We deliver parts and instruments to field stations that have no runway, and we survey the ground between them. We are a start-up and need an uncrewed fixed-wing cargo aircraft that takes off and lands vertically.

1. Carry 30 kg of payload at a take-off mass of no more than 150 kg.
2. Give at least 1.3 times that weight in vertical thrust, and five minutes of hover per flight.
3. Cruise at 110 km/h. Deliver the full payload over 200 km with a fifth of the fuel left. Fly surveys without cargo for seven hours. Our stations have pump petrol and mains power.
4. Take 7 litres of parcels inside, and our own pannier for bulky goods. Our tie-downs are M6 at 50 mm pitch; the pannier hangs on four M6 points, 200 by 120 mm apart.
5. Fit a shelter of 8.0 by 3.7 m with 1.4 m of headroom. Taken apart with hand tools, no piece may be longer than 3 m.
6. Withstand 2 g in flight and 2 g on landing, both at full mass. Ready for flight, it must not tip over on a 10 degree slope.
7. Work in rain and dust to IP54, and after standing in full sun.
8. Run its high-power electrics from our test stand: 89 V nominal, 62 kW at most.
9. We need 40 a year. The first aircraft must be with users within months, and their comments will change later ones, so nothing may wait for long-lead tooling.
10. The maker is a light-aircraft workshop with machining, sheet, tube, welding, wood, plastics-forming and printing equipment, and suppliers for castings, forgings, extrusions, mouldings, gears, springs, rubber and electronics. It has no composite lay-up or autoclave.

---

## What 150 kg and 200 km settle

The weight is 150 × 9.81 = 1,471 N, so vertical thrust must reach 1,910 N. I estimate 110 N of drag in cruise and 3 litres of petrol an hour. At 110 km/h a 2.5 m² wing needs a lift coefficient of 1.0. It stalls before it reaches 2 g at that speed, but not in a faster dive, so I size the wing for 2.4 g and the landing gear for 2.5 g.

## Where lift, thrust and tail go

| Choice | Taken | Alternative, and why it loses |
|---|---|---|
| Cruise power | Petrol engine with a pusher propeller | Batteries: 110 N × 200 km = 6.1 kWh, or 10 kWh at 60% efficiency. At 200 Wh/kg that is 50 kg of packs, against some 15 kg of engine and petrol |
| Lift | Four fixed Ø900 rotors on two booms | Two tilting Ø900 rotors: 32 kW of ideal hover power against 23 kW, and a jammed tilt prevents landing |
| Tail | Inverted V between the booms | A separate tail on each boom leaves the boom ends untied |
| Wing root | Flat plate spar, 15.88 mm | Tube 50.8 × 3: 1.9 kN m / 5,090 mm³ = 370 MPa before any hole |
| Shells | Formed sheet | Carbon sandwich is lighter and stiffer, but the maker has no lay-up |

The aircraft is 6.9 m wide, 3.3 m long and 1.2 m high.

## Lift units

Each rotor carries 368 N in hover on average, at 4,000 rpm and 19 N m. With cargo aboard the centre of gravity lies up to 91 mm ahead of the middle between the rotors, so a front rotor carries 1,471 / 2 × 988 / 1,794 = 405 N and needs about 21 N m. At 4,800 rpm it gives 530 N for 27.5 N m. With a 28 mm core the direct-drive motor would be rated at 20 N m, 5% too little for the front pair. All four have a 31 mm core: 20 × 31 / 28 = 22 N m, with a 30 N m peak. Its steel shaft runs in two 6005 bearings.

Full thrust draws 695 A × 89 V = 62 kW. Two 24 Ah packs in parallel supply it, at up to 360 A each.

Each motor's carrier and pod are the two halves of a clamp round the boom. The boom is a 50.8 × 3 tube. At the rear saddle it sees 530 N × 812 mm = 430 N m, which is 91 MPa with the pin hole deducted.

## A wing that carries the booms and comes apart

The 3 m limit puts joints at the root and 1,850 mm out.

**Root joint.** A 15 mm tongue on each spar slides between two 7.94 mm frames and takes two Ø12 shoulder screws 82 mm apart. The root moment is about 1.9 kN m at 2.4 g. That gives 230 MPa in the tongue at its bolt hole. Each screw carries 23 kN over two planes of 113 mm², or 102 MPa.

**Twist.** The booms push the wing round as well as up. A 95 × 41 mm box behind the spar runs from the root to the boom. With spar and skins I estimate 12,000 N m² of stiffness, so 240 N m × 0.80 m / 12,000 = 0.016 rad, or 0.9 degrees.

**Outer panel.** Its 31.75 × 2 tube slides into a sleeve. About 330 N m on 1,309 mm³ is 250 MPa. Two M5 screws lock it.

The 1 mm skins would wrinkle on ribs alone, so foam is poured behind them while the jig still holds the panel.

## A slim pod loaded from below

A flat deck carries the frames, and equipment goes in from below. Batteries and cargo ride on identical trays that drop through hatches. The cargo tray has M6 rails at 50 mm pitch, and their end holes take the pannier in place of the hatch.

Petrol sits behind the spar, the tank's middle about 200 mm aft of the centre of gravity. The power unit and backup battery stand in the nose for balance, away from the fuel.

The main gear is one bent bar, 44.45 × 22.2 mm. At 2.5 g each wheel brings 1,840 N at 359 mm from its block: 660 N m / 3,660 mm³ = 180 MPa, and at most 226 MPa across the bolt hole just inboard.

## Ailerons, ruddervators and engine

| Axis | Needs | Has |
|---|---|---|
| Aileron, at 120 km/h, hinge coefficient 0.3 | 1.5 N m | servo, 3 N m rated, 7 peak |
| Ruddervator, same basis | 0.9 N m | same servo |
| Pusher, 500 N at rest | 24 N m | engine, 24 N m rated, 28 peak |

Arm and horn are both 28 mm long, so the linkage is 1:1. Each surface turns on a dry rod in three hinge ribs. The throttle comes with its own servo; the wheels are undriven.

## Materials and processes at 40 a year

Forming plugs, cutting files and prints can change between aircraft.

| Pieces | Material | Process, and what it asks |
|---|---|---|
| Fuselage, wing and tail skins, hatches | PC, 1 to 1.6 mm | Formed on plugs, trimmed; split so that each half draws |
| Cowl, aft belly | PPSU | Formed; it meets heat and petrol |
| Nose cap, servo covers | PA12 | Powder printed |
| Light ribs, nose and bay frames | Phenolic laminate | Cut flat |
| Loaded ribs and frames, main spars | 7075 | Cut from plate; fits ground or reamed |
| Booms, tube spars, sockets | 7075 tube | Sawn, drilled |
| Deck; torsion boxes | 6061 | Laser cut; sawn |
| Trays, belly frames, baffle | 5052 | Laser cut, bent |
| Pods, carriers, bells | 7075 | Turned, milled |
| Main bow; nose strut | 6061; 42CrMo4 | Bent; bent and welded |
| Tank | HDPE | Rotationally moulded in a simple tool |
| Winglets; crown spines | Cedar; plywood | Routed |

Engine, motor cores, propellers, servos, bearings, packs, contactor, flight controller and tyres are bought.

## Cables and hoses

One 35 mm² pair runs through each wing's nose to a junction over the boom, fused at 400 A. Thinner pairs run on inside the boom to the motor controllers. Plugs part the leads at root, outer panel, boom and tail. Engine leads pass the bays in two conduits, clear of the trays. Fuel hoses stay behind the bays, and the tank's vent ends at the right wheel.

## Assembly and service

1. Frames, spines and longerons go on the deck; the two shells close over them.
2. The tank slides in from behind, then the firewall is screwed on. It comes out the same way.
3. Nose cap, legs and equipment follow, then engine, cowl and wheels.
4. Wings slide into the pod; outer panels slide on.
5. Booms are plugged in and clamped under the wing, and the tail slides on from behind.
6. Trays, hatches and propellers come last.

An aileron's rod draws out once its outer panel is off.

## Check against the brief

The model that follows has no lighter airframe, survey tank, wheel brakes, tail props, mains charger or protection for the lift motors' windings yet; these must be settled before release.

- **1, mass: missed on paper.** I aimed at 100 kg empty, but I estimate 113 kg plus 5 kg of cables. With 30 kg of payload and 5 kg of fuel that makes 153 kg. Formed sheet and metal cost this weight. At least 3 kg, and what the wheel brakes add, must come out, first from the booms' walls at 91 MPa. Walls of 2 mm would save 2 kg at 130 MPa, but leave the booms 29% softer and ask for new joiners and doublers. Whether that is stiff enough, and where the rest comes from, has still to be worked out. Each aircraft must be weighed before loading.
- **2, thrust: not shown yet.** 4 × 530 / 1,471 = 1.44 with all four rotors at full speed, but only 1.31 when held level with cargo, since the front pair reaches its limit first. That is 1% above the 1.3 asked, on an estimated 530 N; if the rotors give less, they must grow or the load move aft. Hover: 48 Ah at 400 A is 7.2 minutes, or 5.8 using 80%. Both to be tested, with the heat of the front motors, which give 21 of their rated 22 N m in a loaded hover.
- **3, cruise and delivery: to be tested.** At 110 km/h and full mass the wing already works at a lift coefficient of 1.0, which leaves little before the stall. So the flight controller starts the lift rotors before a stall, at first below 100 km/h, where the coefficient reaches 1.2; that speed and the charge to keep for it are to be tested. 200 km takes 5.5 litres, 6.8 with the reserve. The fuel fits, subject to the mass above. **Survey: missed.** The 14.8 litre tank gives 4.9 hours, or 3.9 with a fifth left. The slim pod has no room for more behind the spar. A tank on the pannier's points, shut off from the batteries and from the wing plugs and leads above it, must add 7 × 3 / 0.8 − 14.8 = 11.5 litres, and more for its own drag. Its shape, its seals and its feed to the header tank have still to be worked out. **Stations:** pump petrol needs two-stroke oil mixed in; a mains charger for the lift packs isn't in the model yet and must be chosen.
- **4, cargo: met.** Above the rails 272 × 186 × 163 mm = 8.2 litres are clear, for 7 asked, and the rails' end holes lie 200 by 120 mm apart.
- **5, size: met,** 6.9 × 3.3 × 1.2 m in a shelter of 8.0 × 3.7 × 1.4 m. The longest piece is a boom with its pods, 2.55 m of the 3 m allowed, with the rotors turned across.
- **6, loads: met by calculation** for the spars, the root joint and the main gear, at 2.4 g and 2.5 g: at most 250 MPa in 7075-T6 and 226 MPa in 6061-T6, which yield at about 460 and 240 MPa. The whole airframe is to be tested. **Slope: met,** it tips back at 19 degrees. With the packs out its weight falls only 45 mm ahead of the main wheels, so they are changed on level ground. A light push on the tail could then tip it, so two 475 mm props, not modelled yet, must come with each aircraft, and first go under the booms' ends. **Rolling on a slope: missed.** A parked aircraft needs chocks. These come too late after landing on a slope, so spring-closed brakes must hold 1,471 × sin 10° × 0.08 / 2 = 10 N m on each main wheel. How they fit into the 20 mm between hub and bow, and let go for pushing, has still to be worked out. Until then each landing heading must be set across the slope, where the wheels can't roll.
- **7, IP54: to be tested.** Motor controllers, servos and flight controller are sealed; belly, pods and booms only drain. The lift motors' bells are vented, so the protection of their windings must be worked out. For the sun, each control surface has 2 mm to grow at each end; packs, controllers and bonded skins are to be tested hot.
- **8, electrics: met at full thrust,** 89 V and 62 kW. At the motors' torque peak they can draw 750 A, or 67 kW, for a second, so on the test stand each controller is set to draw no more than 174 A: 4 × 174 A × 89 V = 62 kW.
- **9, volume and lead time: open.** The shells need forming plugs and the tank a simple mould before the first aircraft. Their delivery times, those of the bought parts, and the workshop's hours for 40 aircraft must be added up.
- **10, maker: met.** No piece made needs lay-up or an autoclave; laminate is cut from bought sheet, and the carbon propellers are bought.

One more weak spot: an upright pusher blade clears the ground by only 60 mm, so the starter parks the blades level for landing.

design.py (build123d, millimetres) builds the pieces and their assembly, and ends with product, the parts list, where each made piece names the folder of its shop programs. Its other words: bodies: what moves as one, the first standing still; joins: how the copies of a body hold; joints: a tree, each at 0 in the pose drawn; loops: pins that close a linkage; rolls: how it runs on the floor; cables: drawn only; order: each copy with the way it comes from, and how far; show: about six seconds of the product at work; along: threaded on before the wire is fixed; carries: the load of its use; yearly: how many are made in a year; spec: the ratings, loads, sizes and flows of such a product; drives: what moves each axis; tools: tool points with their payload; balances: it walks, flies, swims or balances. Part 1 of 5:

FILE: design.py
"""VTOL fixed-wing cargo drone, 150 kg class: four electric lift rotors on two booms, a petrol pusher, an inverted-V tail.

Body frame: x aft from the nose tip, y to starboard, z up from the lower chine. STANCE sets it on its wheels.
"""

import functools
import math
from collections import namedtuple

from build123d import *


def sin(degrees):
    return math.sin(math.radians(degrees))


def cos(degrees):
    return math.cos(math.radians(degrees))


def tan(degrees):
    return math.tan(math.radians(degrees))


SIDES = (1, -1)  # starboard, port
BOND, PAINT = 0.1, 0.12  # line of epoxy between a skin and what it covers; primer and paint on the shells
PLATE_1, PLATE_3, PLATE_5, PLATE_6, PLATE_8, PLATE_10, PLATE_13, PLATE_16 = 0.91, 3.04, 4.76, 6.35, 7.94, 9.53, 12.7, 15.88
CLEAR = {3: 3.4, 4: 4.5, 5: 5.5, 6: 6.6, 8: 9, 12: 12.2}  # a close hole for the axles
CLINCH, CLINCH_SHANK = {4: (5.4, 7.9, 2), 5: (6.4, 8.7, 2), 6: (8.7, 11, 4)}, 0.9  # self-clinching nuts: hole, body and its height
PRESS, GROMMET_T = 0.02, 1.2  # a bearing's seat is this much under size, N7
PITCH = {3: 0.5, 4: 0.7, 5: 0.8, 6: 1, 8: 1.25, 10: 1.5, 12: 1.75}

SHELL, HATCH_T = 1.6, 1.2
POD = [  # x, half width, upper chine, crown, belly depth, belly half width
    (0, 6, 2, 6, 6, 3), (4, 14, 4, 14, 14, 7), (16, 27, 7, 27, 26, 12), (50, 46, 15, 48, 43, 22), (110, 68, 28, 73, 61, 34),
    (250, 96, 66, 111, 79, 53), (420, 116, 99, 145, 87, 68), (620, 125, 123, 173, 87, 75), (880, 125, 149, 196, 87, 75),
    (1090, 125, 160, 205, 87, 75), (1760, 125, 160, 205, 87, 75)]
CROWN_ARC, CHINE_R = 70, 8
CAP_X, FULL_X, FIREWALL_X = POD[4][0], POD[9][0], POD[10][0]
HALF_WIDTH, BELLY = POD[-1][1], POD[-1][4]
COWL = [  # x, half width, top and foot of the flat side, crown, keel
    (FIREWALL_X, 125, 160, 0, 266, -130), (1790, 125, 158, 0, 267, -128), (1860, 158, 122, 35, 258, -112), (1930, 175, 92, 56, 240, -96),
    (2000, 168, 78, 62, 215, -76), (2070, 132, 72, 65, 178, -42), (2110, 92, 70, 66, 150, -14), (2130, 60, 69, 67, 127, 9)]
COWL_END, COWL_OUTLET = COWL[-1][0], -76  # the cooling air and the exhaust leave underneath
SEAMS = (660, 980, 1300)  # belly hatches for avionics, batteries and cargo
SEAM_GAP, EDGE_BOND = 0.4, 0.09  # between loose shells; between a bonded edge and the parting plane
ROOT_SWELL, ROOT_DRAFT = 1.5, 1.5  # the wing root stands over the wing and thickens toward the centre line, to draw from its plug
FRAME_T, FIREWALL_T, FACING_T, DECK_T = 4, 6, 0.46, PLATE_3
TAB_W, TAB_Y, TAB_PLAY, PLATE_PLAY = 20, 40, 0.2, 0.8  # the slots for the thick frames take the plate's tolerance; epoxy fills them
GEAR_FRAME_X, BAY_FRAME_X, PORTAL_H, PORTAL_R = 640, 976, 130, 24
DRAG_X, DRAG_T, REAR_FRAME_T, TANK_PLAY = 1348, PLATE_10, PLATE_8, 3.5  # two open frames, through which the tank slides out aft once petrol has swollen it
REAR_FRAME_FOOT, FIREWALL_SCREWS = -22, [(side * y, z) for side in SIDES for y, z in ((103, 164), (30, 191), (100, -12))]
SPINE_W, SPINE_H = 12, 10  # the strip under the crown's seam
CONDUIT_D, CONDUIT_X, CONDUIT_Y, CONDUIT_Z = 12.7, (634, 1276), 108, 16  # leads the engine's cables past the bays
LEAD_PORT_D, DECK_PORTS, DROP_X, DROP_L, DROP_Y = 16, [(x, side * y) for x, y in ((300, 60), (440, 90)) for side in SIDES], 1316, 36, 104
LONGERON_T, LONGERON_TOP, LONGERON_CHORD, LONGERON_BRACE, LONGERON_TAB = PLATE_3, 112, 16, 9, (38, 78)
GASKET_D, GASKET_T, GASKET_SEAT, GASKET_Z = (90, 100), 3, 2.1, 11  # foam, squeezed 30%
INLET_X, INLET_SLOT, INLET_PITCH, INLET_SLOTS, CAP_DRAIN_X, CAP_DRAIN_D = 48, (44, 8), 11, 3, 102, 3  # ram air for the power unit and the batteries enters under the nose
OUTLET_X, OUTLET_D, OUTLET_PITCH, OUTLETS = 930, 14, 21, 6  # and leaves through both bay hatches
BELLY_T, BELLY_R, BELLY_LIP, BELLY_FLANGE, BELLY_TOP_Y, BELLY_FOOT_Y = 1.9, 2, 24, 40, 112, 68
BELLY_FRAME_XS = (*(x - BELLY_FLANGE / 2 for x in SEAMS), 1704)
HATCH_SCREW_X, HATCH_SCREW_Y = 9, 50
TRAY_L, TRAY_Y, TRAY_DEPTH, TRAY_LIP, TRAY_SCREW = 272, 95, 45, 119, (90, 110)
TRAY_XS = tuple((a + b) / 2 for a, b in zip(SEAMS, SEAMS[1:]))
RAIL_W, RAIL_H, RAIL_L, RAIL_Y, RAIL_PITCH = 15.875, 9.525, 250, 60, 50
TANK_X, TANK_Y, TANK_SHOULDER, TANK_TOP, TANK_TOP_Y, TANK_R, TANK_WALL, PAD_T = (1292, 1742), 110.5, 141, 177.5, 67, 20, 3, 5
TANK_Z = DECK_T + PAD_T
STRAP_W, STRAP_T, TANK_STRAP_XS = 25, 1.2, (1390, 1617)
COWL_RAIL, COWL_RAIL_T, COWL_RAIL_Z, COWL_SCREW_X, COWL_SCREW_ZS = 25.4, 6.35, (12, 132), 1776, (24, 120)
TIE_SCREW_Y, TIE_SPLAY, TIE_T = 9, 3, PLATE_6
TIES = ((2010, -1, 0.55), (1830, 1, 0.7), (1950, 1, 0.55), (2050, 1, 0.55))  # x, on the keel (-1) or the crown (1), and the cowl's arch over the tie

# ---- Wing. Its frame: s along the span from the root, z up from the chord plane. Sizes are those of the mould plug, under the skin.
# At top speed it stalls at 2.4 g, with 220 MPa in the main spar and 250 MPa in the outer one.
# The skins lie on rigid foam, on which they bear 1% of strain before they wrinkle; at 2.4 g they have 0.37%.
SKIN, THIN_SKIN = 1, 1  # wing; tail and control surfaces
ROOT_Y, ROOT_Z, DIHEDRAL, WING_S = 140, 163, 3.3, 3095
WING_LE, WING_TE = (1120, 1172), (1588, 1468)
WING_THICK, WING_CAMBER, CAMBER_END = 0.142, 0.03, 0.75  # section
SKIN_S, JOINT_S, JOINT_GAP = 3.2, 1850, 0.5  # the outer panels come off for transport
SPAR_X, SPAR_T, SPAR_IN, SPAR_BAND, SPAR_CAPS = 1255, PLATE_16, -135, 4.5, (17, 8)
TONGUE_T, TONGUE_S, SPAR_PLAY, BOXED_CAPS = 15, 3, 0.8, (17, 13, 10, 10, 10, 12)  # the ribs' slots take the plate's tolerance; lighter caps beside the torsion box
WING_BOLTS, WING_BOLT_D, WING_BOLT_L, WING_BOLT_THREAD = [(s, 14) for s in (-118, -36)], 12, 30, 16  # 23 kN each at 2.4 g: 105 MPa of shear in the plain shoulder
# Torsion box from the root to the boom. With spar and skins it gives 12,000 N m2: the 240 N m of full pitch control twist a boom by 0.9 degrees.
BOX_W, BOX_H, BOX_WALL, BOX_R, BOX_Z = 95.25, 41.275, 1.8, 3, 6.7
BOX_X = SPAR_X + SPAR_T / 2 + BOND + BOX_W / 2
DRAG_SCREW_SS, DRAG_LUG_S = (20, 38), 48  # the drag frame's lug reaches into the box; 310 N m of drag moment pull 3.3 kN on its two screws
REAR_X, REAR_Z, REAR_D = 1378, 1, 22.225
TUBE_X, TUBE_Z, TUBE_D, SLEEVE_D, SLEEVE_S, LOCK_SS = 1285, 8.5, 31.75, 38.1, 1535, (1580, 1620)
PIN_D, PIN_S = 19.05, 1750  # rear spar of the outer panel; it slides into the inner one
WEB_X, WEB_T, OUTER_CORE_S, FOAM_DENSITY, KEY_HOLE_D = 1393, 2, 1950, 32, 12  # the web closes the outer panel ahead of the aileron; kg/m3
ROOT_LOOM_X, ROOT_LOOM_Z, ROOT_LOOM_W, ROOT_LOOM_H = 1156, 6, 44, 20  # the leads enter the wing ahead of the bolts' way
PLUG_WAY_X, PLUG_WAY_Z, PLUG_WAY = 1190, 11, (44, 40, 9)  # a wing's plug passes the root plate here as the wing goes on or comes off
RIB_T, HINGE_RIB_T, SERVO_RIB_T = 3, 4, PLATE_5
LOOM_X, LOOM_Z, LOOM_W, LOOM_H = 1208, 11, 56, 32
WING_PLUG, WING_PLUG_Z, PANEL_PLUG_D, PANEL_PLUG_L, TAIL_PLUG_L = (60, 36, 34), 171, 12, 16, 36  # at the three field joints
WINGLET = [(0, WING_LE[1], WING_TE[1], WING_THICK), (90, 1184, 1512, 0.10), (160, 1232, 1545, 0.08), (235, 1345, 1570, 0.08), (297, 1462, 1590, 0.085)]  # path, leading and trailing edge, thickness
WINGLET_S, WINGLET_RUN, WINGLET_R, WINGLET_CANT, WINGLET_EDGE = WING_S + 0.18, 85, 130, 70, 1.2
DOWEL_D, DOWEL_L, DOWEL_OUT, DOWELS = 8, 50, 13, ((1235, 8), (1335, 5))

# ---- Control surfaces, their servos and linkages
AILERON_X, AILERON_RANGE, RUDDER_X, RUDDER_RANGE = 1415, 20, 3172, 25
SHROUD, HINGE_D, END_GAP, LUG_R, LUG_NECK, NOTCH_W, NOTCH_BACK = 6, 4.8, 0.5, 6.5, 6, 6, 5.5
FLAP_GAP, ROD_STOP_D = 2, 14  # the middle lug locates a surface; 40 K of warmth move each of its ends by 1
HORN_T, HORN_L, PUSHROD_L, BALL_W = PLATE_3, 28, 90, 6
SERVO_L, SERVO_W, SERVO_OFF, SERVO_HOLES, SERVO_EAR_T, SERVO_ARM_T, SERVO_REACH = 40.5, 20.5, 10, (48, 10), 2.5, 3, 14
AILERON_S = (JOINT_S + JOINT_GAP + HINGE_RIB_T + FLAP_GAP, WING_S - HINGE_RIB_T - FLAP_GAP)
RUDDER_S = (70.5, 1079.5)
COVER_X, COVER_S, COVER_GAP, COVER_SCREW_XS, TAIL_SERVO_RIB_T = (3044, 3134), (71.5, 131), 0.5, (3052, 3127), PLATE_6  # hatch under a tail servo

BOOM_D, BOOM_WALL, BOOM_S, BOOM_DROP = 50.8, 3, 804, 48
BOOM_Y = ROOT_Y + BOOM_S * cos(DIHEDRAL) + BOOM_DROP * sin(DIHEDRAL)
BOOM_Z = ROOT_Z + BOOM_S * sin(DIHEDRAL) - BOOM_DROP * cos(DIHEDRAL)
BOOM_X, SOCKET_X, JOINER_X, LENGTH = (433, 2950), (2950.3, 3278), (2830, 3163), 3300
SOCKET_WALL, PIN_HOLE = 3.1, 5.2  # the joiner is bonded in the socket and slides in the boom; the tips of M5 screws pin the boom
JOINER_D, JOINER_WALL, JOINER_SCREW_XS, RIVET_NUT = 44.45, 2, (2860, 2920), (7, 10)
RIVET_NUT_SINK, RIVET_NUT_UNDER = 8.7, 0.5  # the countersink, and how far the nut's head lies under the tube's crest
SEAT_D, POD_BORE = BOOM_D + 0.05, BOOM_D + 0.3  # split seats; the closed bore of a pod, which slides over the paint
DOUBLER_X, DOUBLER_WALL, BOOM_DRAIN_XS, BOOM_DRAIN_D, BUNG_L = (1140, 1300), 3, (1132, 2822), 4, 10  # the doubler gives back the section that the ports take
SADDLE_XS, SADDLE_T, SADDLE_TOP, SADDLE_LAND, SADDLE_BOLT_Y, SADDLE_Y, SADDLE_EAR, SADDLE_SLIT = (1170, 1460), 20, -19.5, -11, 33, 41, 18, 0.75
BUSH_D, BOOM_PORT_XS, BOOM_PORT_D = 12, (1198, 1228), 24

# ---- Tail. Its frame: s from the boom's axis up to the apex, z out of the outer face.
TAIL_SLOPE, TAIL_LE, TAIL_CHORD, TAIL_THICK = 35, 2979, 258, 0.128
TAIL_S = BOOM_Y / cos(TAIL_SLOPE)
TAIL_SPAR_XS, TAIL_SPAR_D, TAIL_SPAR_S, TAIL_RIB_SS, TAIL_LEAD_X, TAIL_LEAD_D = (3030, 3145), 15.875, (-20.5, TAIL_S - 15), (330, 820), 3055, 10
KNUCKLE_T, KNUCKLE_H, KNUCKLE_L = 20, 20, 50

# A rotor lifts its 368 N at 4000 rpm with 19 N m, and 530 N at 4800 rpm with 27.5 N m: 1.44 times the weight.
ROTOR_XS, ROTOR_R, ROTOR_ANGLE = (478, 2272), 450, 46
ROTOR_BLADE = [(10, 34, 0, 0.22), (30, 34, 0, 0.22), (75, 52, 17, 0.15), (135, 80, 26, 0.09), (225, 80, 20, 0.07), (335, 64, 14, 0.06), (415, 44, 11, 0.06), (ROTOR_R, 20, 10, 0.07)]  # radius, chord, pitch, thickness
LIFT_POD_R, LIFT_POD_Z, LIFT_POD_ROUND, LIFT_POD_WAIST, LIFT_POD_WALL, LIFT_POD_FLOOR = 76, (-34, 38), 52, 15, 2.5, -23
CLAMP_BOLTS = [(x, y) for x in (18, -18) for y in (32, -32)]  # tightened crosswise to 6 N m
CLAMP_HEAD_Z, CARRIER_Z, CARRIER_R, CARRIER_STEP = -27, 4, 43, (27, 36)
STATOR_Z, STATOR_BORE, STATOR_D, SLOTS, POLES = (31, 62), 60, 121.5, 24, 28  # a loaded hover asks 21 N m of the front pair; this length is rated at 22
LIFT_BEARING, LIFT_BEARING_ZS = (25, 47, 12, 32), (32, 50)  # bore, outside, width, inner ring. The 58 N m of edgewise flight ask 3.2 kN of each one's static 6.5
INDEX_R, INDEX_D, INDEX_T, POD_DRAINS, POD_DRAIN_D = 29, 6, 3, [(32, side * 19) for side in SIDES], 6
BELL_R, BELL_Z, BELL_ROUND, BELL_BORE, BELL_TOP_T, BELL_VENT_R = 70, (30, 73), 14, 134, 4, 42
FLANGE_D, FLANGE_T, SPIGOT_D, PILOT_D, ROTOR_PCD, ROTOR_HUB_T, ROTOR_PLATE_T, SHAFT_WASHER_T = 48, 6, 20, 10, 36, 12, PLATE_3, PLATE_3
PHASE_X, PHASE_D, ESC_X, ESC_L, ESC_SCREW, ESC_PAD_T = 50, 18, 200, 150, 55, 0.5

# The pusher gives 500 N at rest at 6200 rpm and 24 N m, and the 110 N of cruise at 4300 rpm.
# For landing the engine stops, and its starter parks the blades level.
THRUST_Z, PUSHER_X, PUSHER_R, PUSHER_ANGLE, PUSHER_HUB_T, PUSHER_PCD = 68, 2136, 390, 42, 32, 48
PUSHER_BLADE = [(16, 34, 12, 0.5), (36, 34, 12, 0.5), (70, 37, 28, 0.33), (120, 46, 32, 0.16), (215, 54, 24, 0.1), (295, 46, 18, 0.08), (360, 32, 14, 0.07), (PUSHER_R, 16, 13, 0.08)]
ISOLATOR_D, ISOLATOR_L, ISOLATORS = 30, 25, [(y, THRUST_Z + z) for y in (72, -72) for z in (58, -50)]
ENGINE_X, ENGINE_POST = FIREWALL_X + ISOLATOR_L + PLATE_6, 44
THROTTLE_AT = (ENGINE_X + 140, 0, THRUST_Z + 82)
CYLINDERS = ((128, 1), (150, -1))  # behind the mounting face, and the side
BAFFLE_Z, BAFFLE_BACK, BAFFLE_R, BAFFLE_GAP, BAFFLE_PORTS = THRUST_Z + 12, ENGINE_X + 222, 2, 5, [(1826, side * 100) for side in SIDES]
BAFFLE_SCREWS = [(ENGINE_X + x, side * 61) for x in (61, 203) for side in SIDES]

# ---- Landing gear. Fuelled, it tips back at 19 degrees; with the lift packs out its weight still falls 45 ahead of the main wheels.
# The centre of gravity lies between x = 1284 (cargo, no fuel) and 1339 (fuel, no cargo); the neutral point at 1400, and at 1370 as wing and booms give in cruise.
STANCE_PITCH = 2  # nose up on its wheels
MAIN_X, MAIN_Y, MAIN_Z, MAIN_TYRE = 1513, 460, -324, (160, 50)
NOSE_X, NOSE_TYRE = 668, (125, 40)
NOSE_Z = MAIN_Z - ((MAIN_X - NOSE_X) * sin(STANCE_PITCH) + (MAIN_TYRE[0] - NOSE_TYRE[0]) / 2) / cos(STANCE_PITCH)
STANCE = Pos(0, 0, MAIN_TYRE[0] / 2 + MAIN_X * sin(STANCE_PITCH) - MAIN_Z * cos(STANCE_PITCH)) * Rot(0, STANCE_PITCH, 0)
HUB_D, HUB_W, HUB_RIM, WHEEL_BEARING, SPACER_L = 60, 36, (66, 3), (12, 28, 8, 17.1), 20
BOW_W, BOW_T, BOW_R, BOW_BOLT_YS = 44.45, 22.225, 100, (52, 76)
GEAR_BLOCK_H, GEAR_BLOCK_Y, GEAR_BLOCK_MITRE, GEAR_BLOCK_SCREW = 28.575, (38, 109), 30, (12, 64)
GEAR_PLATE_T, GEAR_PLATE_L, GEAR_PLATE_Y, GEAR_PLATE_SCREW_X = PLATE_10, 176, (88, 114), 76
BOW_Y, BOW_Z = MAIN_Y - HUB_W / 2 - SPACER_L - BOW_T / 2, -GEAR_PLATE_T - GEAR_BLOCK_H - BOW_T / 2
BOW_PATH = [(0, y, z) for y, z in ((-BOW_Y, MAIN_Z - 22), (-BOW_Y, -246), (-140, BOW_Z), (140, BOW_Z), (BOW_Y, -246), (BOW_Y, MAIN_Z - 22))]
STRUT_D, STRUT_WALL, STRUT_R, STRUT_BOLT_ZS, STRUT_BLOCK, AXLE_BOSS_D, AXLE_BOSS_L = 22.225, 3, 70, (50, 80), (41.275, 34.925, 92), 17, 26  # both bolts cross it high in the socket, where it bends least
STRUT_BEAM, STRUT_FEET = (25.4, 19.05), [(a * 14.5, b * 11.5) for a in SIDES for b in SIDES]  # 540 N of wheel drag: 2.6 kN on the beam, 145 MPa
STRUT_X, STRUT_Y = GEAR_FRAME_X - STRUT_BLOCK[0] / 2, HUB_W / 2 + SPACER_L + AXLE_BOSS_L / 2
STRUT_PATH = [(STRUT_X, 0, DECK_T + STRUT_BLOCK[2]), (STRUT_X, 0, -165), (598, STRUT_Y, -272), (NOSE_X + 10, STRUT_Y, -272 + (NOSE_Z + 272) * 80 / 70)]

# ---- Equipment on and under the deck
Unit = namedtuple("Unit", "x y size screws")  # a boxed unit: its middle, its case, and its screws in the ears
EAR_T = 3
PANEL_X, PANEL_Y, PANEL_T, PANEL_OPENING_Y, PANEL_SCREW_Y = (470, 597), 102, PLATE_3, 84, 93
RADIO = Unit(195, 0, (56, 80, 22), [(0, 47), (0, -47)])
ALTIMETER = Unit(535, 66, (44, 36, 30), [(29, 0), (-29, 0)])
ARMING = Unit(560, -40, (26, 26, BELLY - 5), [(0, 20), (0, -20)])
POWER_UNIT = Unit(428, 0, (64, 140, 64), [(x, y) for x in (16, -16) for y in (60, -60)])  # it stands on the deck, far from the fuel
HEADER = Unit(1450, 0, (60, 66, 44), [(0, 40), (0, -40)])
ECU = Unit(1572, 0, (60, 110, 30), [(0, 62), (0, -62)])
PUMP = Unit(1678, 0, (36, 110, 38), [(0, 62), (0, -62)])
BACKUP_X, BACKUP_SIZE, BACKUP_STRAP_X = 262, (124, 84, 76), 241
AUTOPILOT_X, AUTOPILOT_SIZE, DAMPER_L, DAMPERS = 300, (84, 70, 30), 12, [(x, y) for x in (32, -32) for y in (44, -44)]
BOARD_X, BOARD_SIZE, BOARD_R, BOARD_T, BOARD_POST, BOARD_HOLES = 418, (90, 100), 3, 1.6, 8, [(x, y) for x in (40, -40) for y in (45, -45)]
PLUGS = {"supply A": (38, -30), "supply B": (38, 30), "autopilot": (-37, 0), "right wing": (-5, -20), "left wing": (-5, 20), "engine": (37, -2), "altimeter": (-22, 43)}  # on the board's own face
ANTENNAS, ANTENNA_D, ANTENNA_H = ((141, 0), (368, -68)), 50, 16
CONTACTOR_X, CONTACTOR_H, CONTACTOR_POLE, CONTACTOR_EAR, CONTACTOR_EAR_T = 535, 60, 13, 36, 5
BAR_X, FUSE_Y, FUSE_L, BAR_T = 488, 16, 51, PLATE_3
MINUS_X, MINUS_Y = 582, 66
POSTS = [(BAR_X, side * (FUSE_Y + FUSE_L)) for side in SIDES] + [(MINUS_X, side * MINUS_Y) for side in SIDES]  # under the fuses and the minus bar
POST_H, CHARGE_FUSE_L = CONTACTOR_H + BAR_T, 22
PACK_SIZE, PACK_GAP, PACK_PLUG, PACK_PLUG_X, PACK_POLE = (262, 90, 190), 0.5, (24, 36, 14), 60, 9
JUNCTION_X, JUNCTION_Z, JUNCTION_SIZE = 1213, (2, 26), (56, 50)
JUNCTION_S = BOOM_S - SADDLE_BOLT_Y + PLATE_13 / 2 + JUNCTION_SIZE[1] / 2
BOOM_PLUG_D, BOOM_PLUG_L, PLUG_NOSE_R, PLUG_NOSE_L, PLUG_BARB = 44, 20, 18, 12, 0.5


# ======================================================================================== shared features

Drilling = namedtuple("Drilling", "at along d depth thread flat ream sink", defaults=(0, False, False, 0))
UP, DOWN, AFT, FORE, RIGHT, LEFT = (0, 0, 1), (0, 0, -1), (1, 0, 0), (-1, 0, 0), (0, 1, 0), (0, -1, 0)


def drill(holes):
    """Cuts holes into the part that is being built. A tapped hole has its major diameter as deep as "thread", and its core beyond."""
    cores = [(hole, hole.d - PITCH[hole.d] if hole.thread else hole.d, hole.depth) for hole in holes]
    for cuts in ([(hole, hole.d, hole.thread) for hole in holes if hole.thread], cores):
        if cuts:
            add([Solid.make_cylinder(d / 2, depth, Plane(hole.at, z_dir=hole.along)) for hole, d, depth in cuts], mode=Mode.SUBTRACT)
    for hole in (hole for hole in holes if hole.sink):
        add(Solid.make_cone(hole.sink / 2 + 1, 1, hole.sink / 2, Plane(hole.at, z_dir=hole.along).offset(-1)), mode=Mode.SUBTRACT)


def through(spots, d, thickness, tapped=False, ream=False):
    """Holes through a flat piece that lies on z = 0."""
    depth = thickness + (5 * PITCH[d] if tapped else 3)
    return [Drilling((x, y, thickness), DOWN, d, depth, thickness + 2 * PITCH[d] if tapped else 0, ream=ream) for x, y in spots]


def between(rows, x):
    """A row's sizes at x, on curves that pass through all rows and never overshoot them."""
    k = max(i for i in range(len(rows) - 1) if i == 0 or rows[i][0] <= x)

    def slope(i, j):
        rates = [(rows[m + 1][j] - rows[m][j]) / (rows[m + 1][0] - rows[m][0]) for m in (i - 1, i) if 0 <= m < len(rows) - 1]
        return rates[0] if len(rates) == 1 else 2 * rates[0] * rates[1] / sum(rates) if rates[0] * rates[1] > 0 else 0

    h = rows[k + 1][0] - rows[k][0]
    t = (x - rows[k][0]) / h
    return [(1 + 2 * t) * (1 - t) ** 2 * rows[k][j] + t * (1 - t) ** 2 * h * slope(k, j) + t * t * (3 - 2 * t) * rows[k + 1][j] + t * t * (t - 1) * h * slope(k + 1, j) for j in range(1, len(rows[0]))]


def steps(a, b, count):
    return [a + (b - a) * k / count for k in range(count + 1)]


def curve(points):
    """A line through two points, an arc through three, or a spline through more."""
    points = [Vector(p) for p in points]
    if len(points) > 3:
        return Edge.make_spline(points, parameters=list(range(len(points))))
    return Edge.make_three_point_arc(*points) if len(points) == 3 else Edge.make_line(*points)


def arcs(points):
    return [points[k:k + 3] for k in range(0, len(points) - 1, 2)]


def closed(runs):
    """A wire through runs of points, with lines where one run doesn't end at the next."""
    edges = []
    for run, after in zip(runs, runs[1:] + runs[:1]):
        edges.append(curve(run))
        if (Vector(run[-1]) - Vector(after[0])).length > 1e-6:
            edges.append(curve([run[-1], after[0]]))
    return Wire(edges)


def backward(runs):
    return [run[::-1] for run in runs[::-1]]


def lofted(wires, ruled=False, breaks=()):
    """A solid through closed sections, which may be as thin as a skin. Its faces end and begin anew at the sections numbered in breaks."""
    ends = [0, *breaks, len(wires) - 1]
    sides = [face for a, b in zip(ends, ends[1:]) for face in Shell.make_loft(wires[a:b + 1], ruled or b == a + 1).faces()]
    return Solid(Shell([*sides, Face(wires[0]), Face(wires[-1])])).fix()


def flat(sketch, thickness, holes=()):
    """A piece cut from sheet, lying on z = 0, with its drilled holes."""
    with BuildPart() as piece:
        extrude(sketch, thickness, dir=UP)
        drill(holes)
    return piece.part


def tube(d, wall, span, holes=(), axis=Plane.YZ):
    """A length of stock tube along the plane's normal."""
    with BuildPart() as piece:
        with BuildSketch(axis.offset(span[0])):
            Circle(d / 2)
            Circle(d / 2 - wall, mode=Mode.SUBTRACT)
        extrude(amount=span[1] - span[0])
        drill(holes)
    return piece.part


def section(points):
    """The half section of a turned piece, from (radius, z) corners; a third number rounds that corner."""
    with BuildSketch(Plane.XZ) as half:
        Polygon(*(p[:2] for p in points), align=None)
        for p in (p for p in points if len(p) > 2):
            fillet(half.vertices().sort_by_distance((p[0], p[1], 0))[0], p[2])
    return half.sketch


def turned(points, holes=()):
    with BuildPart() as piece:
        revolve(section(points), Axis.Z)
        drill(holes)
    return piece.part


FOOT, HEAD = (Align.CENTER, Align.CENTER, Align.MIN), (Align.CENTER, Align.CENTER, Align.MAX)


# ======================================================================================== fuselage lines
# An outline gives the starboard half of a section as runs of (y, z), from the top down.

def chine_arc(before, corner, after, radius):
    """Three points of the arc that rounds a corner."""
    corner = Vector(corner)
    a, b = ((Vector(p) - corner).normalized() for p in (before, after))
    half = a.get_angle(b) / 2
    return [tuple(p)[:2] for p in (corner + a * radius / tan(half), corner + (a + b).normalized() * radius * (1 / sin(half) - 1), corner + b * radius / tan(half))]


def upper_outline(x):
    w, chine, crown, _, _ = between(POD, x)
    arc = [(w * sin(a) / sin(CROWN_ARC), chine + (crown - chine) * (cos(a) - cos(CROWN_ARC)) / (1 - cos(CROWN_ARC))) for a in steps(0, CROWN_ARC, 8)]
    shoulder = chine_arc(arc[-2], arc[-1], (w, 0), min(CHINE_R, w / 5))
    return [[*arc[:-1], shoulder[0]], shoulder, [shoulder[-1], (w, 0)]]


def belly_outline(x):
    w, _, _, depth, foot = between(POD, x)
    bilge = chine_arc((w, 0), (foot, -depth), (0, -depth), min(CHINE_R, w / 5))
    return [[(w, 0), bilge[0]], bilge, [bilge[-1], (0, -depth)]]


def pod_outline(x):
    return upper_outline(x) + belly_outline(x)


def cowl_outline(x):
    w, high, low, crown, keel = between(COWL, x)
    arch = [(w * sin(a), high + (crown - high) * cos(a)) for a in steps(0, 90, 8)]
    bilge = [(w * cos(a), low + (keel - low) * sin(a)) for a in steps(0, 90, 8)[:-1]]
    return [arch, [(w, high), (w, low)], bilge + [(0, keel)]]


def inset(outline, x, depth):
    """The outline at x, moved inward so that it lies depth under the sloping surface. Its ends stay in their planes."""
    def chain(at):
        runs = outline(at)
        return [Vector(runs[0][0]), *(Vector(p) for run in runs for p in run[1:])]

    here, ahead, behind = chain(x), chain(x + 0.1), chain(x - 0.1)
    walls = []
    for k in range(len(here) - 1):
        along = (here[k + 1] - here[k]).normalized()
        inward = Vector(along.Y, -along.X)
        rise = (ahead[k] + ahead[k + 1] - behind[k] - behind[k + 1]).dot(inward) / 0.4
        walls.append((inward, depth * math.hypot(1, rise)))
    first, last = ((Vector(1, 0) if abs(p.X) < 1e-6 else Vector(0, 1), 0) for p in (here[0], here[-1]))
    moved = []
    for p, (m, a), (n, b) in zip(here, [first, *walls], [*walls, last]):
        det = m.X * n.Y - m.Y * n.X
        shift = Vector(a * n.Y - b * m.Y, b * m.X - a * n.X) / det if abs(det) > 0.3 else (m * a + n * b) / (1 + m.dot(n))
        moved.append((p.X + shift.X, p.Y + shift.Y))
    runs, k = [], 0
    for run in outline(x):
        runs.append(moved[k:k + len(run)])
        k += len(run) - 1
    return runs


def both_halves(runs):
    """A half outline that ends on the centre line, completed; the run that crosses the centre line becomes one."""
    other = backward([[(-y, z) for y, z in run] for run in runs])
    keel = runs[-1][:-1] + other[0][1:] if len(runs[-1]) == 2 else runs[-1] + other[0][1:]
    whole = [*runs[:-1], keel, *other[1:]]
    return [whole[-1] + whole[0][1:], *whole[1:-1]] if abs(runs[0][0][0]) < 1e-6 else whole


def at_x(runs, x):
    return [[(x, y, z) for y, z in run] for run in runs]


def frame_blank(x, outline=upper_outline):
    """A frame's outline in its own plane: a bond line inside the shell, at its narrower face."""
    runs = inset(outline, x, SHELL + BOND)
    if outline is upper_outline:
        foot = (runs[-1][-1][0], DECK_T)
        runs = [*runs[:-1], [runs[-1][0], foot], [foot, (0, DECK_T)]]
    return Face(closed(both_halves(runs)))


# ======================================================================================== wing lines

CHORDWISE = [(1 - cos(a)) / (1 - cos(140)) for a in steps(0, 140, 20)]


def foil_height(t, face, thick, camber):
    """Height over the chord of the upper (1) or lower (-1) face at the fraction t: NACA four-digit thickness on a forward camber."""
    u = min(t / CAMBER_END, 1)
    return 6.75 * camber * u * (1 - u) ** 2 + face * 5 * thick * (0.2969 * max(t, 0) ** 0.5 - 0.126 * t - 0.3516 * t ** 2 + 0.2843 * t ** 3 - 0.1036 * t ** 4)


class Foil(namedtuple("Foil", "le te thick camber")):
    def height(self, x, face):
        return (self.te - self.le) * foil_height((x - self.le) / (self.te - self.le), face, self.thick, self.camber)

    def face(self, face, grow=0.0):
        """Points (x, z) of one face from nose to tail, grown outward; a shrunk face stops short of the trailing edge."""
        points = [(self.le - grow, 0)]
        for t in CHORDWISE[1:]:
            x = self.le + t * (self.te - self.le)
            slope = (self.height(x + 0.001, face) - self.height(x - 0.001, face)) / 0.002
            lean = face * grow / math.hypot(1, slope)
            points.append((x - slope * lean, self.height(x, face) + lean))
        return points if grow >= 0 else points[:1] + [p for p in points[1:] if face * p[1] > 1 or p[0] < (self.le + self.te) / 2]

    def run_out(self, face, grow, height=0.0):
        """The straight on which a grown face carries on behind the trailing edge, down to that height."""
        slope = face * self.height(self.te - 0.01, face) / 0.01
        return [self.face(face, grow)[-1], (self.te + (grow * math.hypot(1, slope) - height) / slope, face * height)]

    def collar(self, grow):
        """The whole section grown outward, round at the trailing edge."""
        upper, lower = self.face(1, grow), self.face(-1, grow)
        return [upper, [upper[-1], (self.te + grow, 0), lower[-1]], lower[::-1]]

    def blank(self):
        """A rib's outline, a bond line inside the skins."""
        upper, lower = self.face(1, -BOND), self.face(-1, -BOND)
        return Face(closed([upper, lower[::-1]]))


def wing_foil(s):
    f = s / WING_S
    return Foil(WING_LE[0] + f * (WING_LE[1] - WING_LE[0]), WING_TE[0] + f * (WING_TE[1] - WING_TE[0]), WING_THICK, WING_CAMBER)


TAIL_FOIL = Foil(TAIL_LE, TAIL_LE + TAIL_CHORD, TAIL_THICK, 0)


def at_s(points, s):
    return [(x, s, z) for x, z in points]


def parted(solid, face):
    """A skin, a bond line short of the chord plane."""
    return split(solid, Plane.XY.offset(face * EDGE_BOND), Keep.TOP if face > 0 else Keep.BOTTOM, mode=Mode.PRIVATE)


def skin_section(foil, face, s, wall=SKIN):
    """It feathers out behind the plug's trailing edge, where the two skins are bonded."""
    return closed([at_s(run, s) for run in (foil.face(face, wall), foil.run_out(face, wall), foil.face(face)[::-1])])


def wing_skin(face, span):
    """One face's skin between two stations."""
    return parted(lofted([skin_section(wing_foil(s), face, s) for s in span]), face)


class Flap(namedtuple("Flap", "hinge te r")):
    """A control surface's section under its skin: a round nose about the hinge, and flat flanks to the trailing edge."""

    def runs(self, grow=0.0, height=0.0):
        """The upper half, grown outward; its flank ends at that height."""
        lean = math.degrees(math.asin(self.r / (self.te - self.hinge)))
        nose = [(self.hinge - (self.r + grow) * cos(a), (self.r + grow) * sin(a)) for a in steps(0, 90 + lean, 6)]
        return [nose, [nose[-1], (self.te + grow / sin(lean) - height / tan(lean), height)]]

    def blank(self, grow=-BOND):
        upper = self.runs(grow, 1)
        return Face(closed(upper + backward([[(x, -z) for x, z in run] for run in upper])))


def aileron_flap(s):
    ends = [wing_foil(end).height(AILERON_X, 1) for end in AILERON_S]
    return Flap(AILERON_X, wing_foil(s).te, ends[0] + (ends[1] - ends[0]) * (s - AILERON_S[0]) / (AILERON_S[1] - AILERON_S[0]))


def rudder_flap(s):
    return Flap(RUDDER_X, TAIL_FOIL.te, TAIL_FOIL.height(RUDDER_X, 1))


def wing_frame(side):
    return Pos(0, side * ROOT_Y, ROOT_Z) * Rot(side * DIHEDRAL, 0, 0)


def tail_frame(side):
    return Pos(0, side * BOOM_Y, BOOM_Z) * Rot(-side * TAIL_SLOPE, 0, 0)


# ======================================================================================== fuselage shells

FORE_STATIONS = steps(CAP_X, POD[7][0], 15)
POD_STATIONS = FORE_STATIONS + steps(POD[7][0], FULL_X, 12)[1:] + [FIREWALL_X]
COWL_STATIONS = [FIREWALL_X + SEAM_GAP, *steps(COWL[1][0], COWL[-2][0], 16), *steps(COWL[-2][0], COWL_END, 3)[1:]]


def root_collar(y, grow):
    """The wing root's section at y, grown from the inside of the shell."""
    return wing_foil(y - ROOT_Y).collar(ROOT_SWELL + (ROOT_Y - y) * tan(ROOT_DRAFT) + grow)


def upper_body(depth, past=0.0):
    """The starboard half of the pod above the lower chine with its wing root, depth under the outside, and carried past its open edges."""
    def wire(x):
        arc, shoulder, (top, foot) = inset(upper_outline, min(x, FIREWALL_X), depth)
        lead_in = [[(-past, arc[0][1] + past / 30), arc[0]]] if past else []
        return closed(at_x([*lead_in, arc, shoulder, [top, (foot[0], -past)], [(foot[0], -past), (-past, -past)]], x))

    def root(y):
        return closed([[(x, y, ROOT_Z + z) for x, z in run] for run in root_collar(y, SHELL - depth)])

    ahead = [CAP_X - past] if past else []
    stations = [*ahead, *POD_STATIONS[:-1], FIREWALL_X + past]
    pod = lofted([wire(x) for x in stations], breaks=[1] * len(ahead) + [len(stations) - 2])
    return pod.fuse(lofted([root(-past), root(ROOT_Y + past)], ruled=True))


@functools.cache
def make_right_fuselage_half():
    with BuildPart() as half:
        add(upper_body(0))
        add(upper_body(SHELL, past=2), mode=Mode.SUBTRACT)
        split(bisect_by=Plane.XZ.offset(-EDGE_BOND), keep=Keep.BOTTOM)
        split(bisect_by=Plane.YZ.offset(CAP_X + SEAM_GAP / 2), keep=Keep.TOP)
    return half.part


def make_left_fuselage_half():
    return mirror(make_right_fuselage_half(), Plane.XZ)


def pan(stations):
    """A length of the belly, under the lower chine."""
    def wire(x):
        return closed(at_x(both_halves(belly_outline(x)) + backward(both_halves(inset(belly_outline, x, HATCH_T))), x))
    return split(lofted([wire(x) for x in stations]), Plane.XY.offset(-SEAM_GAP), Keep.BOTTOM, mode=Mode.PRIVATE)


def hatch_holes(*xs):
    return [Drilling((x, side * HATCH_SCREW_Y, -BELLY), UP, CLEAR[4], 5) for x in xs for side in SIDES]


def belly_point(x, depth=0.0):
    """The place on the keel at x, depth under the outside, with z pointing out of the belly."""
    slope = (between(POD, x + 1)[3] - between(POD, x - 1)[3]) / 2
    return Plane((x, 0, -between(POD, x)[3]), x_dir=(1, 0, -slope), z_dir=(-slope, 0, -1)).offset(-depth).location


def into(place, d, depth, **how):
    """A hole against the z of a place, as a screw at that place goes."""
    plane = Plane(place)
    return Drilling(tuple(plane.origin), tuple(-plane.z_dir), d, depth, **how)


TONGUE_X = CAP_X + 18
FORE_HATCH_X = (CAP_X + SEAM_GAP, SEAMS[0] - SEAM_GAP / 2)
FORE_HATCH_HOLES = [*hatch_holes(SEAMS[0] - HATCH_SCREW_X), into(belly_point(TONGUE_X), CLEAR[4], 5)]
HATCH_L = SEAMS[1] - SEAMS[0]
HATCH_X = (SEAMS[0] + SEAM_GAP / 2, SEAMS[1] - SEAM_GAP / 2)
HATCH_HOLES = hatch_holes(SEAMS[0] + HATCH_SCREW_X, SEAMS[1] - HATCH_SCREW_X)
HATCH_VENTS = [Drilling((OUTLET_X, (k - (OUTLETS - 1) / 2) * OUTLET_PITCH, -BELLY), UP, OUTLET_D, 7) for k in range(OUTLETS)]
AFT_BELLY_X = (SEAMS[2] + SEAM_GAP / 2, FIREWALL_X)
AFT_BELLY_HOLES = hatch_holes(SEAMS[2] + HATCH_SCREW_X, BELLY_FRAME_XS[3] + BELLY_FLANGE / 2 + HATCH_SCREW_X)
AFT_BELLY_VENTS = [Drilling((x, side * 62, -BELLY), UP, 10, 6) for x in (1345, 1694) for side in SIDES]  # they air and drain the fuel bay
FILLER, VENT = (1645, 0, 24), (1462, 62, 8)  # x, y and diameter of the quick-fill coupling and of the tank's vent pipe


def fore_hatch_cutouts():
    """A slot for the nose strut, and the mouth of the arming socket."""
    with BuildSketch() as cut:
        with Locations((STRUT_X + 30, 0)):
            SlotCenterToCenter(60, STRUT_D + 4)
        with Locations((ARMING.x, ARMING.y)):
            Circle(ARMING.size[0] / 2 + 1)
    return cut.sketch


def aft_belly_cutouts():
    """Notches for the main bow, and the mouths of the filler and the vent."""
    with BuildSketch() as cut:
        with Locations([(MAIN_X, side * (HALF_WIDTH - 16)) for side in SIDES]):
            RectangleRounded(BOW_W + 4, 50, 2)
        for x, y, d in (FILLER, VENT):
            with Locations((x, y)):
                Circle(d / 2 + 1)
    return cut.sketch


def make_fore_hatch():
    with BuildPart() as hatch:
        add(pan([FORE_HATCH_X[0], *FORE_STATIONS[1:], FORE_HATCH_X[1]]))
        extrude(fore_hatch_cutouts(), BELLY + 5, dir=DOWN, mode=Mode.SUBTRACT)
        drill(FORE_HATCH_HOLES)
    return hatch.part


def make_bay_hatch():
    with BuildPart() as hatch:
        add(pan(HATCH_X))
        drill(HATCH_HOLES + HATCH_VENTS)
    return hatch.part


def make_aft_belly():
    with BuildPart() as belly:
        add(pan(AFT_BELLY_X))
        extrude(aft_belly_cutouts(), BELLY + 5, both=True, mode=Mode.SUBTRACT)
        drill(AFT_BELLY_HOLES + AFT_BELLY_VENTS)
    return belly.part


CAP_SCREWS, CAP_PEG_Z, INSERT_L = [(side * 26, -20) for side in SIDES], 50, 8


def make_nose_cap():
    """Radio-transparent cap with the pitot port at its tip; a peg and two screws hold it to the nose frame, and its tongue carries the fore hatch.

    Cooling air enters at its chin and rises to the opening in its back wall; rain strikes the wall under that opening, and drains.
    """
    def body(depth, stations):
        return lofted([closed(at_x(both_halves(inset(pod_outline, x, depth) if depth else pod_outline(x)), x)) for x in stations])

    with BuildPart() as cap:
        add(body(0, (0, 2.5, 7, 13, 21, 30, 40, 51, 62, 74, 86, 98, CAP_X)))
        add(body(2.2, steps(14, CAP_X - 4.5, 7)), mode=Mode.SUBTRACT)
        with BuildSketch(Plane.YZ.offset(CAP_X)):
            with Locations((0, 20)):
                RectangleRounded(70, 34, 10)
        extrude(amount=-6, mode=Mode.SUBTRACT)
        with BuildSketch(Plane(belly_point(INLET_X, -1))):
            with GridLocations(0, INLET_PITCH, 1, INLET_SLOTS):
                SlotOverall(*INLET_SLOT)
        extrude(amount=-10, mode=Mode.SUBTRACT)
        with BuildSketch(Plane.YZ.offset(CAP_X)):
            with Locations((0, GASKET_Z)):
                Circle(GASKET_D[1] / 2 + 0.5)
                Circle(GASKET_D[0] / 2 - 0.5, mode=Mode.SUBTRACT)
        extrude(amount=-GASKET_SEAT, mode=Mode.SUBTRACT)
        with BuildSketch(Plane.YZ.offset(CAP_X - 1)):
            with Locations(CAP_SCREWS):
                Circle(5.5)
        extrude(amount=-INSERT_L - 3)
        with BuildSketch(Plane.YZ.offset(CAP_X)):
            with Locations((0, CAP_PEG_Z)):
                Circle(3)
        extrude(amount=FRAME_T + 2)
        with Locations(belly_point(TONGUE_X, HATCH_T + BOND) * Pos(-6.5, 0, 0)):
            Box(27, 14, INSERT_L + 4, align=HEAD)
        drill([Drilling((CAP_X, y, z), FORE, 5, INSERT_L + 2) for y, z in CAP_SCREWS])
        drill([into(belly_point(TONGUE_X, HATCH_T + BOND), 5, INSERT_L + 2), Drilling((-1, 0, 0), AFT, 3, 20)])  # pitot port
        drill([into(belly_point(CAP_DRAIN_X, -1), CAP_DRAIN_D, 5)])
    return cap.part


def make_nose_gasket():
    with BuildSketch() as outline:
        Circle(GASKET_D[1] / 2)
        Circle(GASKET_D[0] / 2, mode=Mode.SUBTRACT)
    return flat(outline.sketch, GASKET_T)


def cowl_point(x, y, face, depth=0.0):
    """The place on the cowl's top (1) or underside (-1) at x and y, with z pointing outward."""
    def z(x, y):
        w, high, low, crown, keel = between(COWL, x)
        spring, apex = (high, crown) if face > 0 else (low, keel)
        return spring + (apex - spring) * math.sqrt(1 - (y / w) ** 2)
    return Plane((x, y, z(x, y)), z_dir=Vector(z(x - 0.5, y) - z(x + 0.5, y), z(x, y - 0.5) - z(x, y + 0.5), 1) * face).offset(-depth).location


def tie_hole(side):
    """In a tie's outer face, square to the cowl."""
    return Pos(0, side * TIE_SCREW_Y, 0) * Rot(-side * TIE_SPLAY, 0, 0)


def tie_screw(tie, x, face, side):
    """On the axis of a tie's hole, where that leaves the cowl."""
    hole = Plane(tie * tie_hole(side * round(Plane(tie).y_dir.Y)))
    return hole.offset((cowl_point(x, side * TIE_SCREW_Y, face).position - hole.origin).dot(hole.z_dir)).location


TIE_PLACES = [cowl_point(x, 0, face, SHELL + arch) for x, face, arch in TIES]
TIE_SCREWS = [tie_screw(tie, x, face, side) for side in SIDES for tie, (x, face, _) in zip(TIE_PLACES, TIES)]


def cowl_holes(side):
    return [*(Drilling((COWL_SCREW_X, side * HALF_WIDTH, z), (0, -side, 0), CLEAR[4], 5) for z in COWL_SCREW_ZS),
            *(into(place * Pos(0, 0, 0.5), CLEAR[4], 5) for place in TIE_SCREWS if side * place.position.Y > 0)]


@functools.cache
def make_right_cowl():
    """Open at the front, where its arch stands over the deck as the air scoop, and at the back round the propeller hub."""
    with BuildPart() as cowl:
        add(lofted([closed(at_x(cowl_outline(x) + backward(inset(cowl_outline, x, SHELL)), x)) for x in COWL_STATIONS], breaks=[1]))
        split(bisect_by=Plane.XY.offset(COWL_OUTLET), keep=Keep.TOP)
        split(bisect_by=Plane.XZ.offset(-SEAM_GAP / 2), keep=Keep.BOTTOM)
        drill(cowl_holes(1))
    return cowl.part


def make_left_cowl():
    return mirror(make_right_cowl(), Plane.XZ)


# ======================================================================================== wing and tail skins

INNER_SKIN_S, OUTER_SKIN_S = (SKIN_S, JOINT_S), (JOINT_S + JOINT_GAP, WING_S - SEAM_GAP / 2)
SADDLE_BOLTS = [(x, BOOM_S + side * SADDLE_BOLT_Y) for x in SADDLE_XS for side in SIDES]
KEY_HOLES = [*((DRAG_X, s) for s in DRAG_SCREW_SS), *((TUBE_X, s) for s in LOCK_SS)]


def inner_skin_holes(hand):
    spots = [*((x, s, BUSH_D + 2) for x, s in SADDLE_BOLTS), (JUNCTION_X, JUNCTION_S, BOOM_PLUG_D + 2), *((x, s, KEY_HOLE_D) for x, s in KEY_HOLES)]
    return [Drilling((x, hand * s, wing_foil(s).height(x, -1) - 4), UP, d, max(10, d / 2)) for x, s, d in spots]


def arm_s(span):
    """Where a servo arm's inboard face lies: beyond the horn and the ball ends."""
    return span[0] + HORN_T + BALL_W


def servo_s(span):
    """Where the rib that carries the servo begins."""
    return arm_s(span) + SERVO_ARM_T + SERVO_REACH


def linkage_slots(hinge, span, arm=True, horn=True):
    """For the servo's arm and for the horn."""
    with BuildSketch() as slot:
        if arm:
            with Locations((hinge - PUSHROD_L, arm_s(span) + SERVO_ARM_T / 2)):
                RectangleRounded(38, 7, 2)
        if horn:
            with Locations((hinge - SHROUD, span[0] + 2.5)):
                RectangleRounded(28, 7, 2)
    return slot.sketch


@functools.cache
def make_right_inner_upper_skin():
    with BuildPart() as piece:
        add(wing_skin(1, INNER_SKIN_S))
    return piece.part


@functools.cache
def make_right_inner_lower_skin():
    with BuildPart() as piece:
        add(wing_skin(-1, INNER_SKIN_S))
        drill(inner_skin_holes(1))
    return piece.part


def outer_skin(face):
    """It ends in a shroud over the aileron's nose."""
    with BuildPart() as piece:
        add(wing_skin(face, OUTER_SKIN_S))
        with BuildSketch():
            with Locations((AILERON_X - SHROUD, middle(AILERON_S))):
                Rectangle(200, JOINT_S, align=(Align.MIN, Align.CENTER))
            if face < 0:
                add(linkage_slots(AILERON_X, AILERON_S))
        extrude(amount=40, both=True, mode=Mode.SUBTRACT)
    return piece.part


@functools.cache
def make_right_outer_upper_skin():
    return outer_skin(1)


@functools.cache
def make_right_outer_lower_skin():
    return outer_skin(-1)


def make_left_inner_upper_skin():
    return mirror(make_right_inner_upper_skin(), Plane.XZ)


def make_left_inner_lower_skin():
    return mirror(make_right_inner_lower_skin(), Plane.XZ)


def make_left_outer_upper_skin():
    return mirror(make_right_outer_upper_skin(), Plane.XZ)


def make_left_outer_lower_skin():
    return mirror(make_right_outer_lower_skin(), Plane.XZ)


def flap_skin_span(span):
    return (span[0] + HORN_T + BOND, span[1])


def middle(span):
    return sum(flap_skin_span(span)) / 2


def hinge_notch(hinge, span):
    """Lets the middle hinge lug into a control surface's nose."""
    with BuildSketch() as notch:
        with Locations((hinge - NOTCH_BACK - 12, middle(span))):
            RectangleRounded(24, NOTCH_W, 1.7)
    return notch.sketch


def flap_skin(flap_at, span):
    with BuildPart() as piece:
        add(parted(lofted([closed([at_s(run, s) for run in flap_at(s).runs(THIN_SKIN) + backward(flap_at(s).runs())]) for s in flap_skin_span(span)]), 1))
        extrude(hinge_notch(flap_at(0).hinge, span), 30, both=True, mode=Mode.SUBTRACT)
    return piece.part


@functools.cache
def make_aileron_skin_a():
    """Upper skin to starboard, lower skin to port."""
    return flap_skin(aileron_flap, AILERON_S)

def make_aileron_skin_b():
    return mirror(make_aileron_skin_a(), Plane.XZ)


def make_ruddervator_skin():
    return flap_skin(rudder_flap, RUDDER_S)


TAIL_SKIN_S, SEALANT = (12, TAIL_S + 16), 0.5  # as formed, before trimming; the gap at the boom and at the apex


def cover_outline(gap=0.0):
    with BuildSketch() as outline:
        with Locations((sum(COVER_X) / 2, sum(COVER_S) / 2)):
            RectangleRounded(COVER_X[1] - COVER_X[0] - 2 * gap, COVER_S[1] - COVER_S[0] - 2 * gap, 4 - gap)
    return outline.sketch


def cover_point(x, depth):
    """The place on a tail panel's inner face at x, depth under the skin's inside, with z pointing outward."""
    slope = TAIL_FOIL.height(x + 0.5, -1) - TAIL_FOIL.height(x - 0.5, -1)
    return Plane((x, 0, TAIL_FOIL.height(x, -1)), z_dir=(slope, 0, -1)).offset(-depth).location


COVER_SCREW_S = servo_s(RUDDER_S) + TAIL_SERVO_RIB_T / 2


@functools.cache
def make_left_servo_cover():
    """Lies flush in the inner skin, on the servo's rib."""
    with BuildPart() as cover:
        extrude(Face(closed([at_s(TAIL_FOIL.face(-1, THIN_SKIN)[4:16], 0), at_s(TAIL_FOIL.face(-1, -BOND)[15:3:-1], 0)])), COVER_S[1], dir=RIGHT)
        extrude(cover_outline(COVER_GAP), 30, dir=DOWN, mode=Mode.INTERSECT)
        extrude(linkage_slots(RUDDER_X, RUDDER_S, horn=False), 30, dir=DOWN, mode=Mode.SUBTRACT)
        drill([into(Pos(0, COVER_SCREW_S, 0) * cover_point(x, -2), CLEAR[3], 4) for x in COVER_SCREW_XS])
    return cover.part


def make_right_servo_cover():
    return mirror(make_left_servo_cover(), Plane.XZ)


def tail_cutouts(face):
    """What is trimmed from a tail skin: the fit to the boom, the mitre at the apex, the ruddervator's bay, the horn's slot and the servo's hatch."""
    under, over = TAIL_FOIL.face(1), TAIL_FOIL.face(1, THIN_SKIN)
    ahead, behind = TAIL_LE - 8, TAIL_FOIL.te + 12
    rim, apex = BOOM_D / 2 + SEALANT, TAIL_S - SEALANT
    foot = [(x, math.sqrt(rim ** 2 - z * z)) for x, z in under[1:-1]]
    mitre = [(x, apex + face * z * tan(TAIL_SLOPE)) for x, z in (under if face > 0 else over)[2:-2]]
    nose = apex - 8 if face > 0 else apex + 3
    with BuildSketch() as cut:
        add(Face(closed([[(ahead, rim), (TAIL_LE + 0.3, rim)], *arcs(foot), [(TAIL_FOIL.te - 0.5, rim), (behind, rim)], [(behind, rim), (behind, 0)], [(ahead, 0), (ahead, rim)]])))
        add(Face(closed([*arcs(mitre), [(behind, apex - 0.8), (behind, TAIL_S + 30)], [(ahead, TAIL_S + 30), (ahead, nose)]])))
        with Locations((RUDDER_X - SHROUD + 50, sum(RUDDER_S) / 2)):
            RectangleRounded(100, RUDDER_S[1] - RUDDER_S[0] + 2 * (FLAP_GAP + END_GAP), 1.7)
        if face < 0:
            add(linkage_slots(RUDDER_X, RUDDER_S, arm=False))
            add(cover_outline())
    return cut.sketch


def tail_skin(face):
    with BuildPart() as piece:
        add(parted(extrude(Face(skin_section(TAIL_FOIL, face, TAIL_SKIN_S[0], THIN_SKIN)), TAIL_SKIN_S[1] - TAIL_SKIN_S[0], dir=RIGHT, mode=Mode.PRIVATE), face))
        extrude(tail_cutouts(face), 30, both=True, mode=Mode.SUBTRACT)
    return piece.part


@functools.cache
def make_left_outer_tail_skin():
    return tail_skin(1)


@functools.cache
def make_left_inner_tail_skin():
    return tail_skin(-1)


def make_right_outer_tail_skin():
    return mirror(make_left_outer_tail_skin(), Plane.XZ)


def make_right_inner_tail_skin():
    return mirror(make_left_inner_tail_skin(), Plane.XZ)


def winglet_path(run):
    """The chord plane's place after that run from the wing tip: straight on, then curving up."""
    bend = min(max(run - WINGLET_RUN, 0) / WINGLET_R, math.radians(WINGLET_CANT))
    rest = max(run - WINGLET_RUN - WINGLET_R * bend, 0)
    return Pos(0, min(run, WINGLET_RUN) + WINGLET_R * math.sin(bend) + rest * math.cos(bend), WINGLET_R * (1 - math.cos(bend)) + rest * math.sin(bend)) * Rot(math.degrees(bend), 0, 0)


def winglet_holes(hand):
    return [Drilling((x, 0, z), (0, hand, 0), DOWEL_D + 0.1, DOWEL_L - DOWEL_OUT + 1) for x, z in DOWELS]


@functools.cache
def make_right_winglet():
    def wire(run):
        le, te, thick = between(WINGLET, run)
        foil = Foil(le, te, thick, WING_CAMBER * (1 - run / WINGLET[-1][0]))
        return winglet_path(run) * closed([at_s(foil.face(1, WINGLET_EDGE), 0), at_s(foil.face(-1, WINGLET_EDGE)[::-1], 0)])

    with BuildPart() as winglet:
        add(lofted([wire(run) for run in steps(0, WINGLET[-1][0], 12)]))
        drill(winglet_holes(1))
    return winglet.part


def make_left_winglet():
    return mirror(make_right_winglet(), Plane.XZ)


# ======================================================================================== fuselage structure

SPAR_FRAME_XS = (SPAR_X - (TONGUE_T + TAB_PLAY) / 2 - PLATE_8, SPAR_X + (TONGUE_T + TAB_PLAY) / 2)  # bonded with a gauge block between them
FIREWALL_FACE = FIREWALL_X - FACING_T - FIREWALL_T
DRAG_FRAME_X, REAR_FRAME_X = DRAG_X - DRAG_T / 2, FIREWALL_FACE - REAR_FRAME_T
FRAME_SEATS = ((GEAR_FRAME_X, PLATE_5), (BAY_FRAME_X, FRAME_T), *((x, PLATE_8) for x in SPAR_FRAME_XS))  # front face and thickness
LONGERON_Y = HALF_WIDTH - SHELL - BOND - LONGERON_T
DECK_X = (CAP_X + FRAME_T, FIREWALL_FACE)
BAY_Y, LEG_TAB_Y, LEG_TAB_W = TRAY_Y + 1, 110, 12
ROOT_PLATE_Y = ROOT_Y - 1 - PLATE_5
TANK_PORTS = (FILLER[:2], (VENT[0], -VENT[1]), VENT[:2])  # filler, pick-up and vent
DECK_WINDOWS = ((1376, 70, 150), (HEADER.x, 48, 52), (1508, 44, 56), (1590, 44, 96), (1682, 30, 96))  # under the tank: x, length, width
PUMP_PORT_D, PANEL_PORT = 20, (BAR_X, 0, 30)


def unit_screws(unit):
    return [(unit.x + x, unit.y + y) for x, y in unit.screws]


TRAY_SCREWS = [(x + a * TRAY_SCREW[0], b * TRAY_SCREW[1]) for x in TRAY_XS for a in SIDES for b in SIDES]
GEAR_BLOCK_SCREWS = [(MAIN_X + a * GEAR_BLOCK_SCREW[0], b * GEAR_BLOCK_SCREW[1]) for b in SIDES for a in SIDES]
UNIT_SCREWS, PANEL_UNIT_SCREWS = ([spot for unit in units for spot in unit_screws(unit)] for units in ((RADIO, HEADER, ECU, PUMP), (ALTIMETER, ARMING)))
GEAR_PLATE_SCREWS = [(MAIN_X + a * GEAR_PLATE_SCREW_X, b * sum(GEAR_PLATE_Y) / 2) for b in SIDES for a in SIDES]
PANEL_SCREWS = [(x, side * PANEL_SCREW_Y) for x in (PANEL_X[0] + 13, PANEL_X[1] - 13) for side in SIDES]
CONTACTOR_SCREWS = [(CONTACTOR_X, side * CONTACTOR_EAR) for side in SIDES]
STRUT_SCREWS = [(STRUT_X + x, y) for x, y in STRUT_FEET]
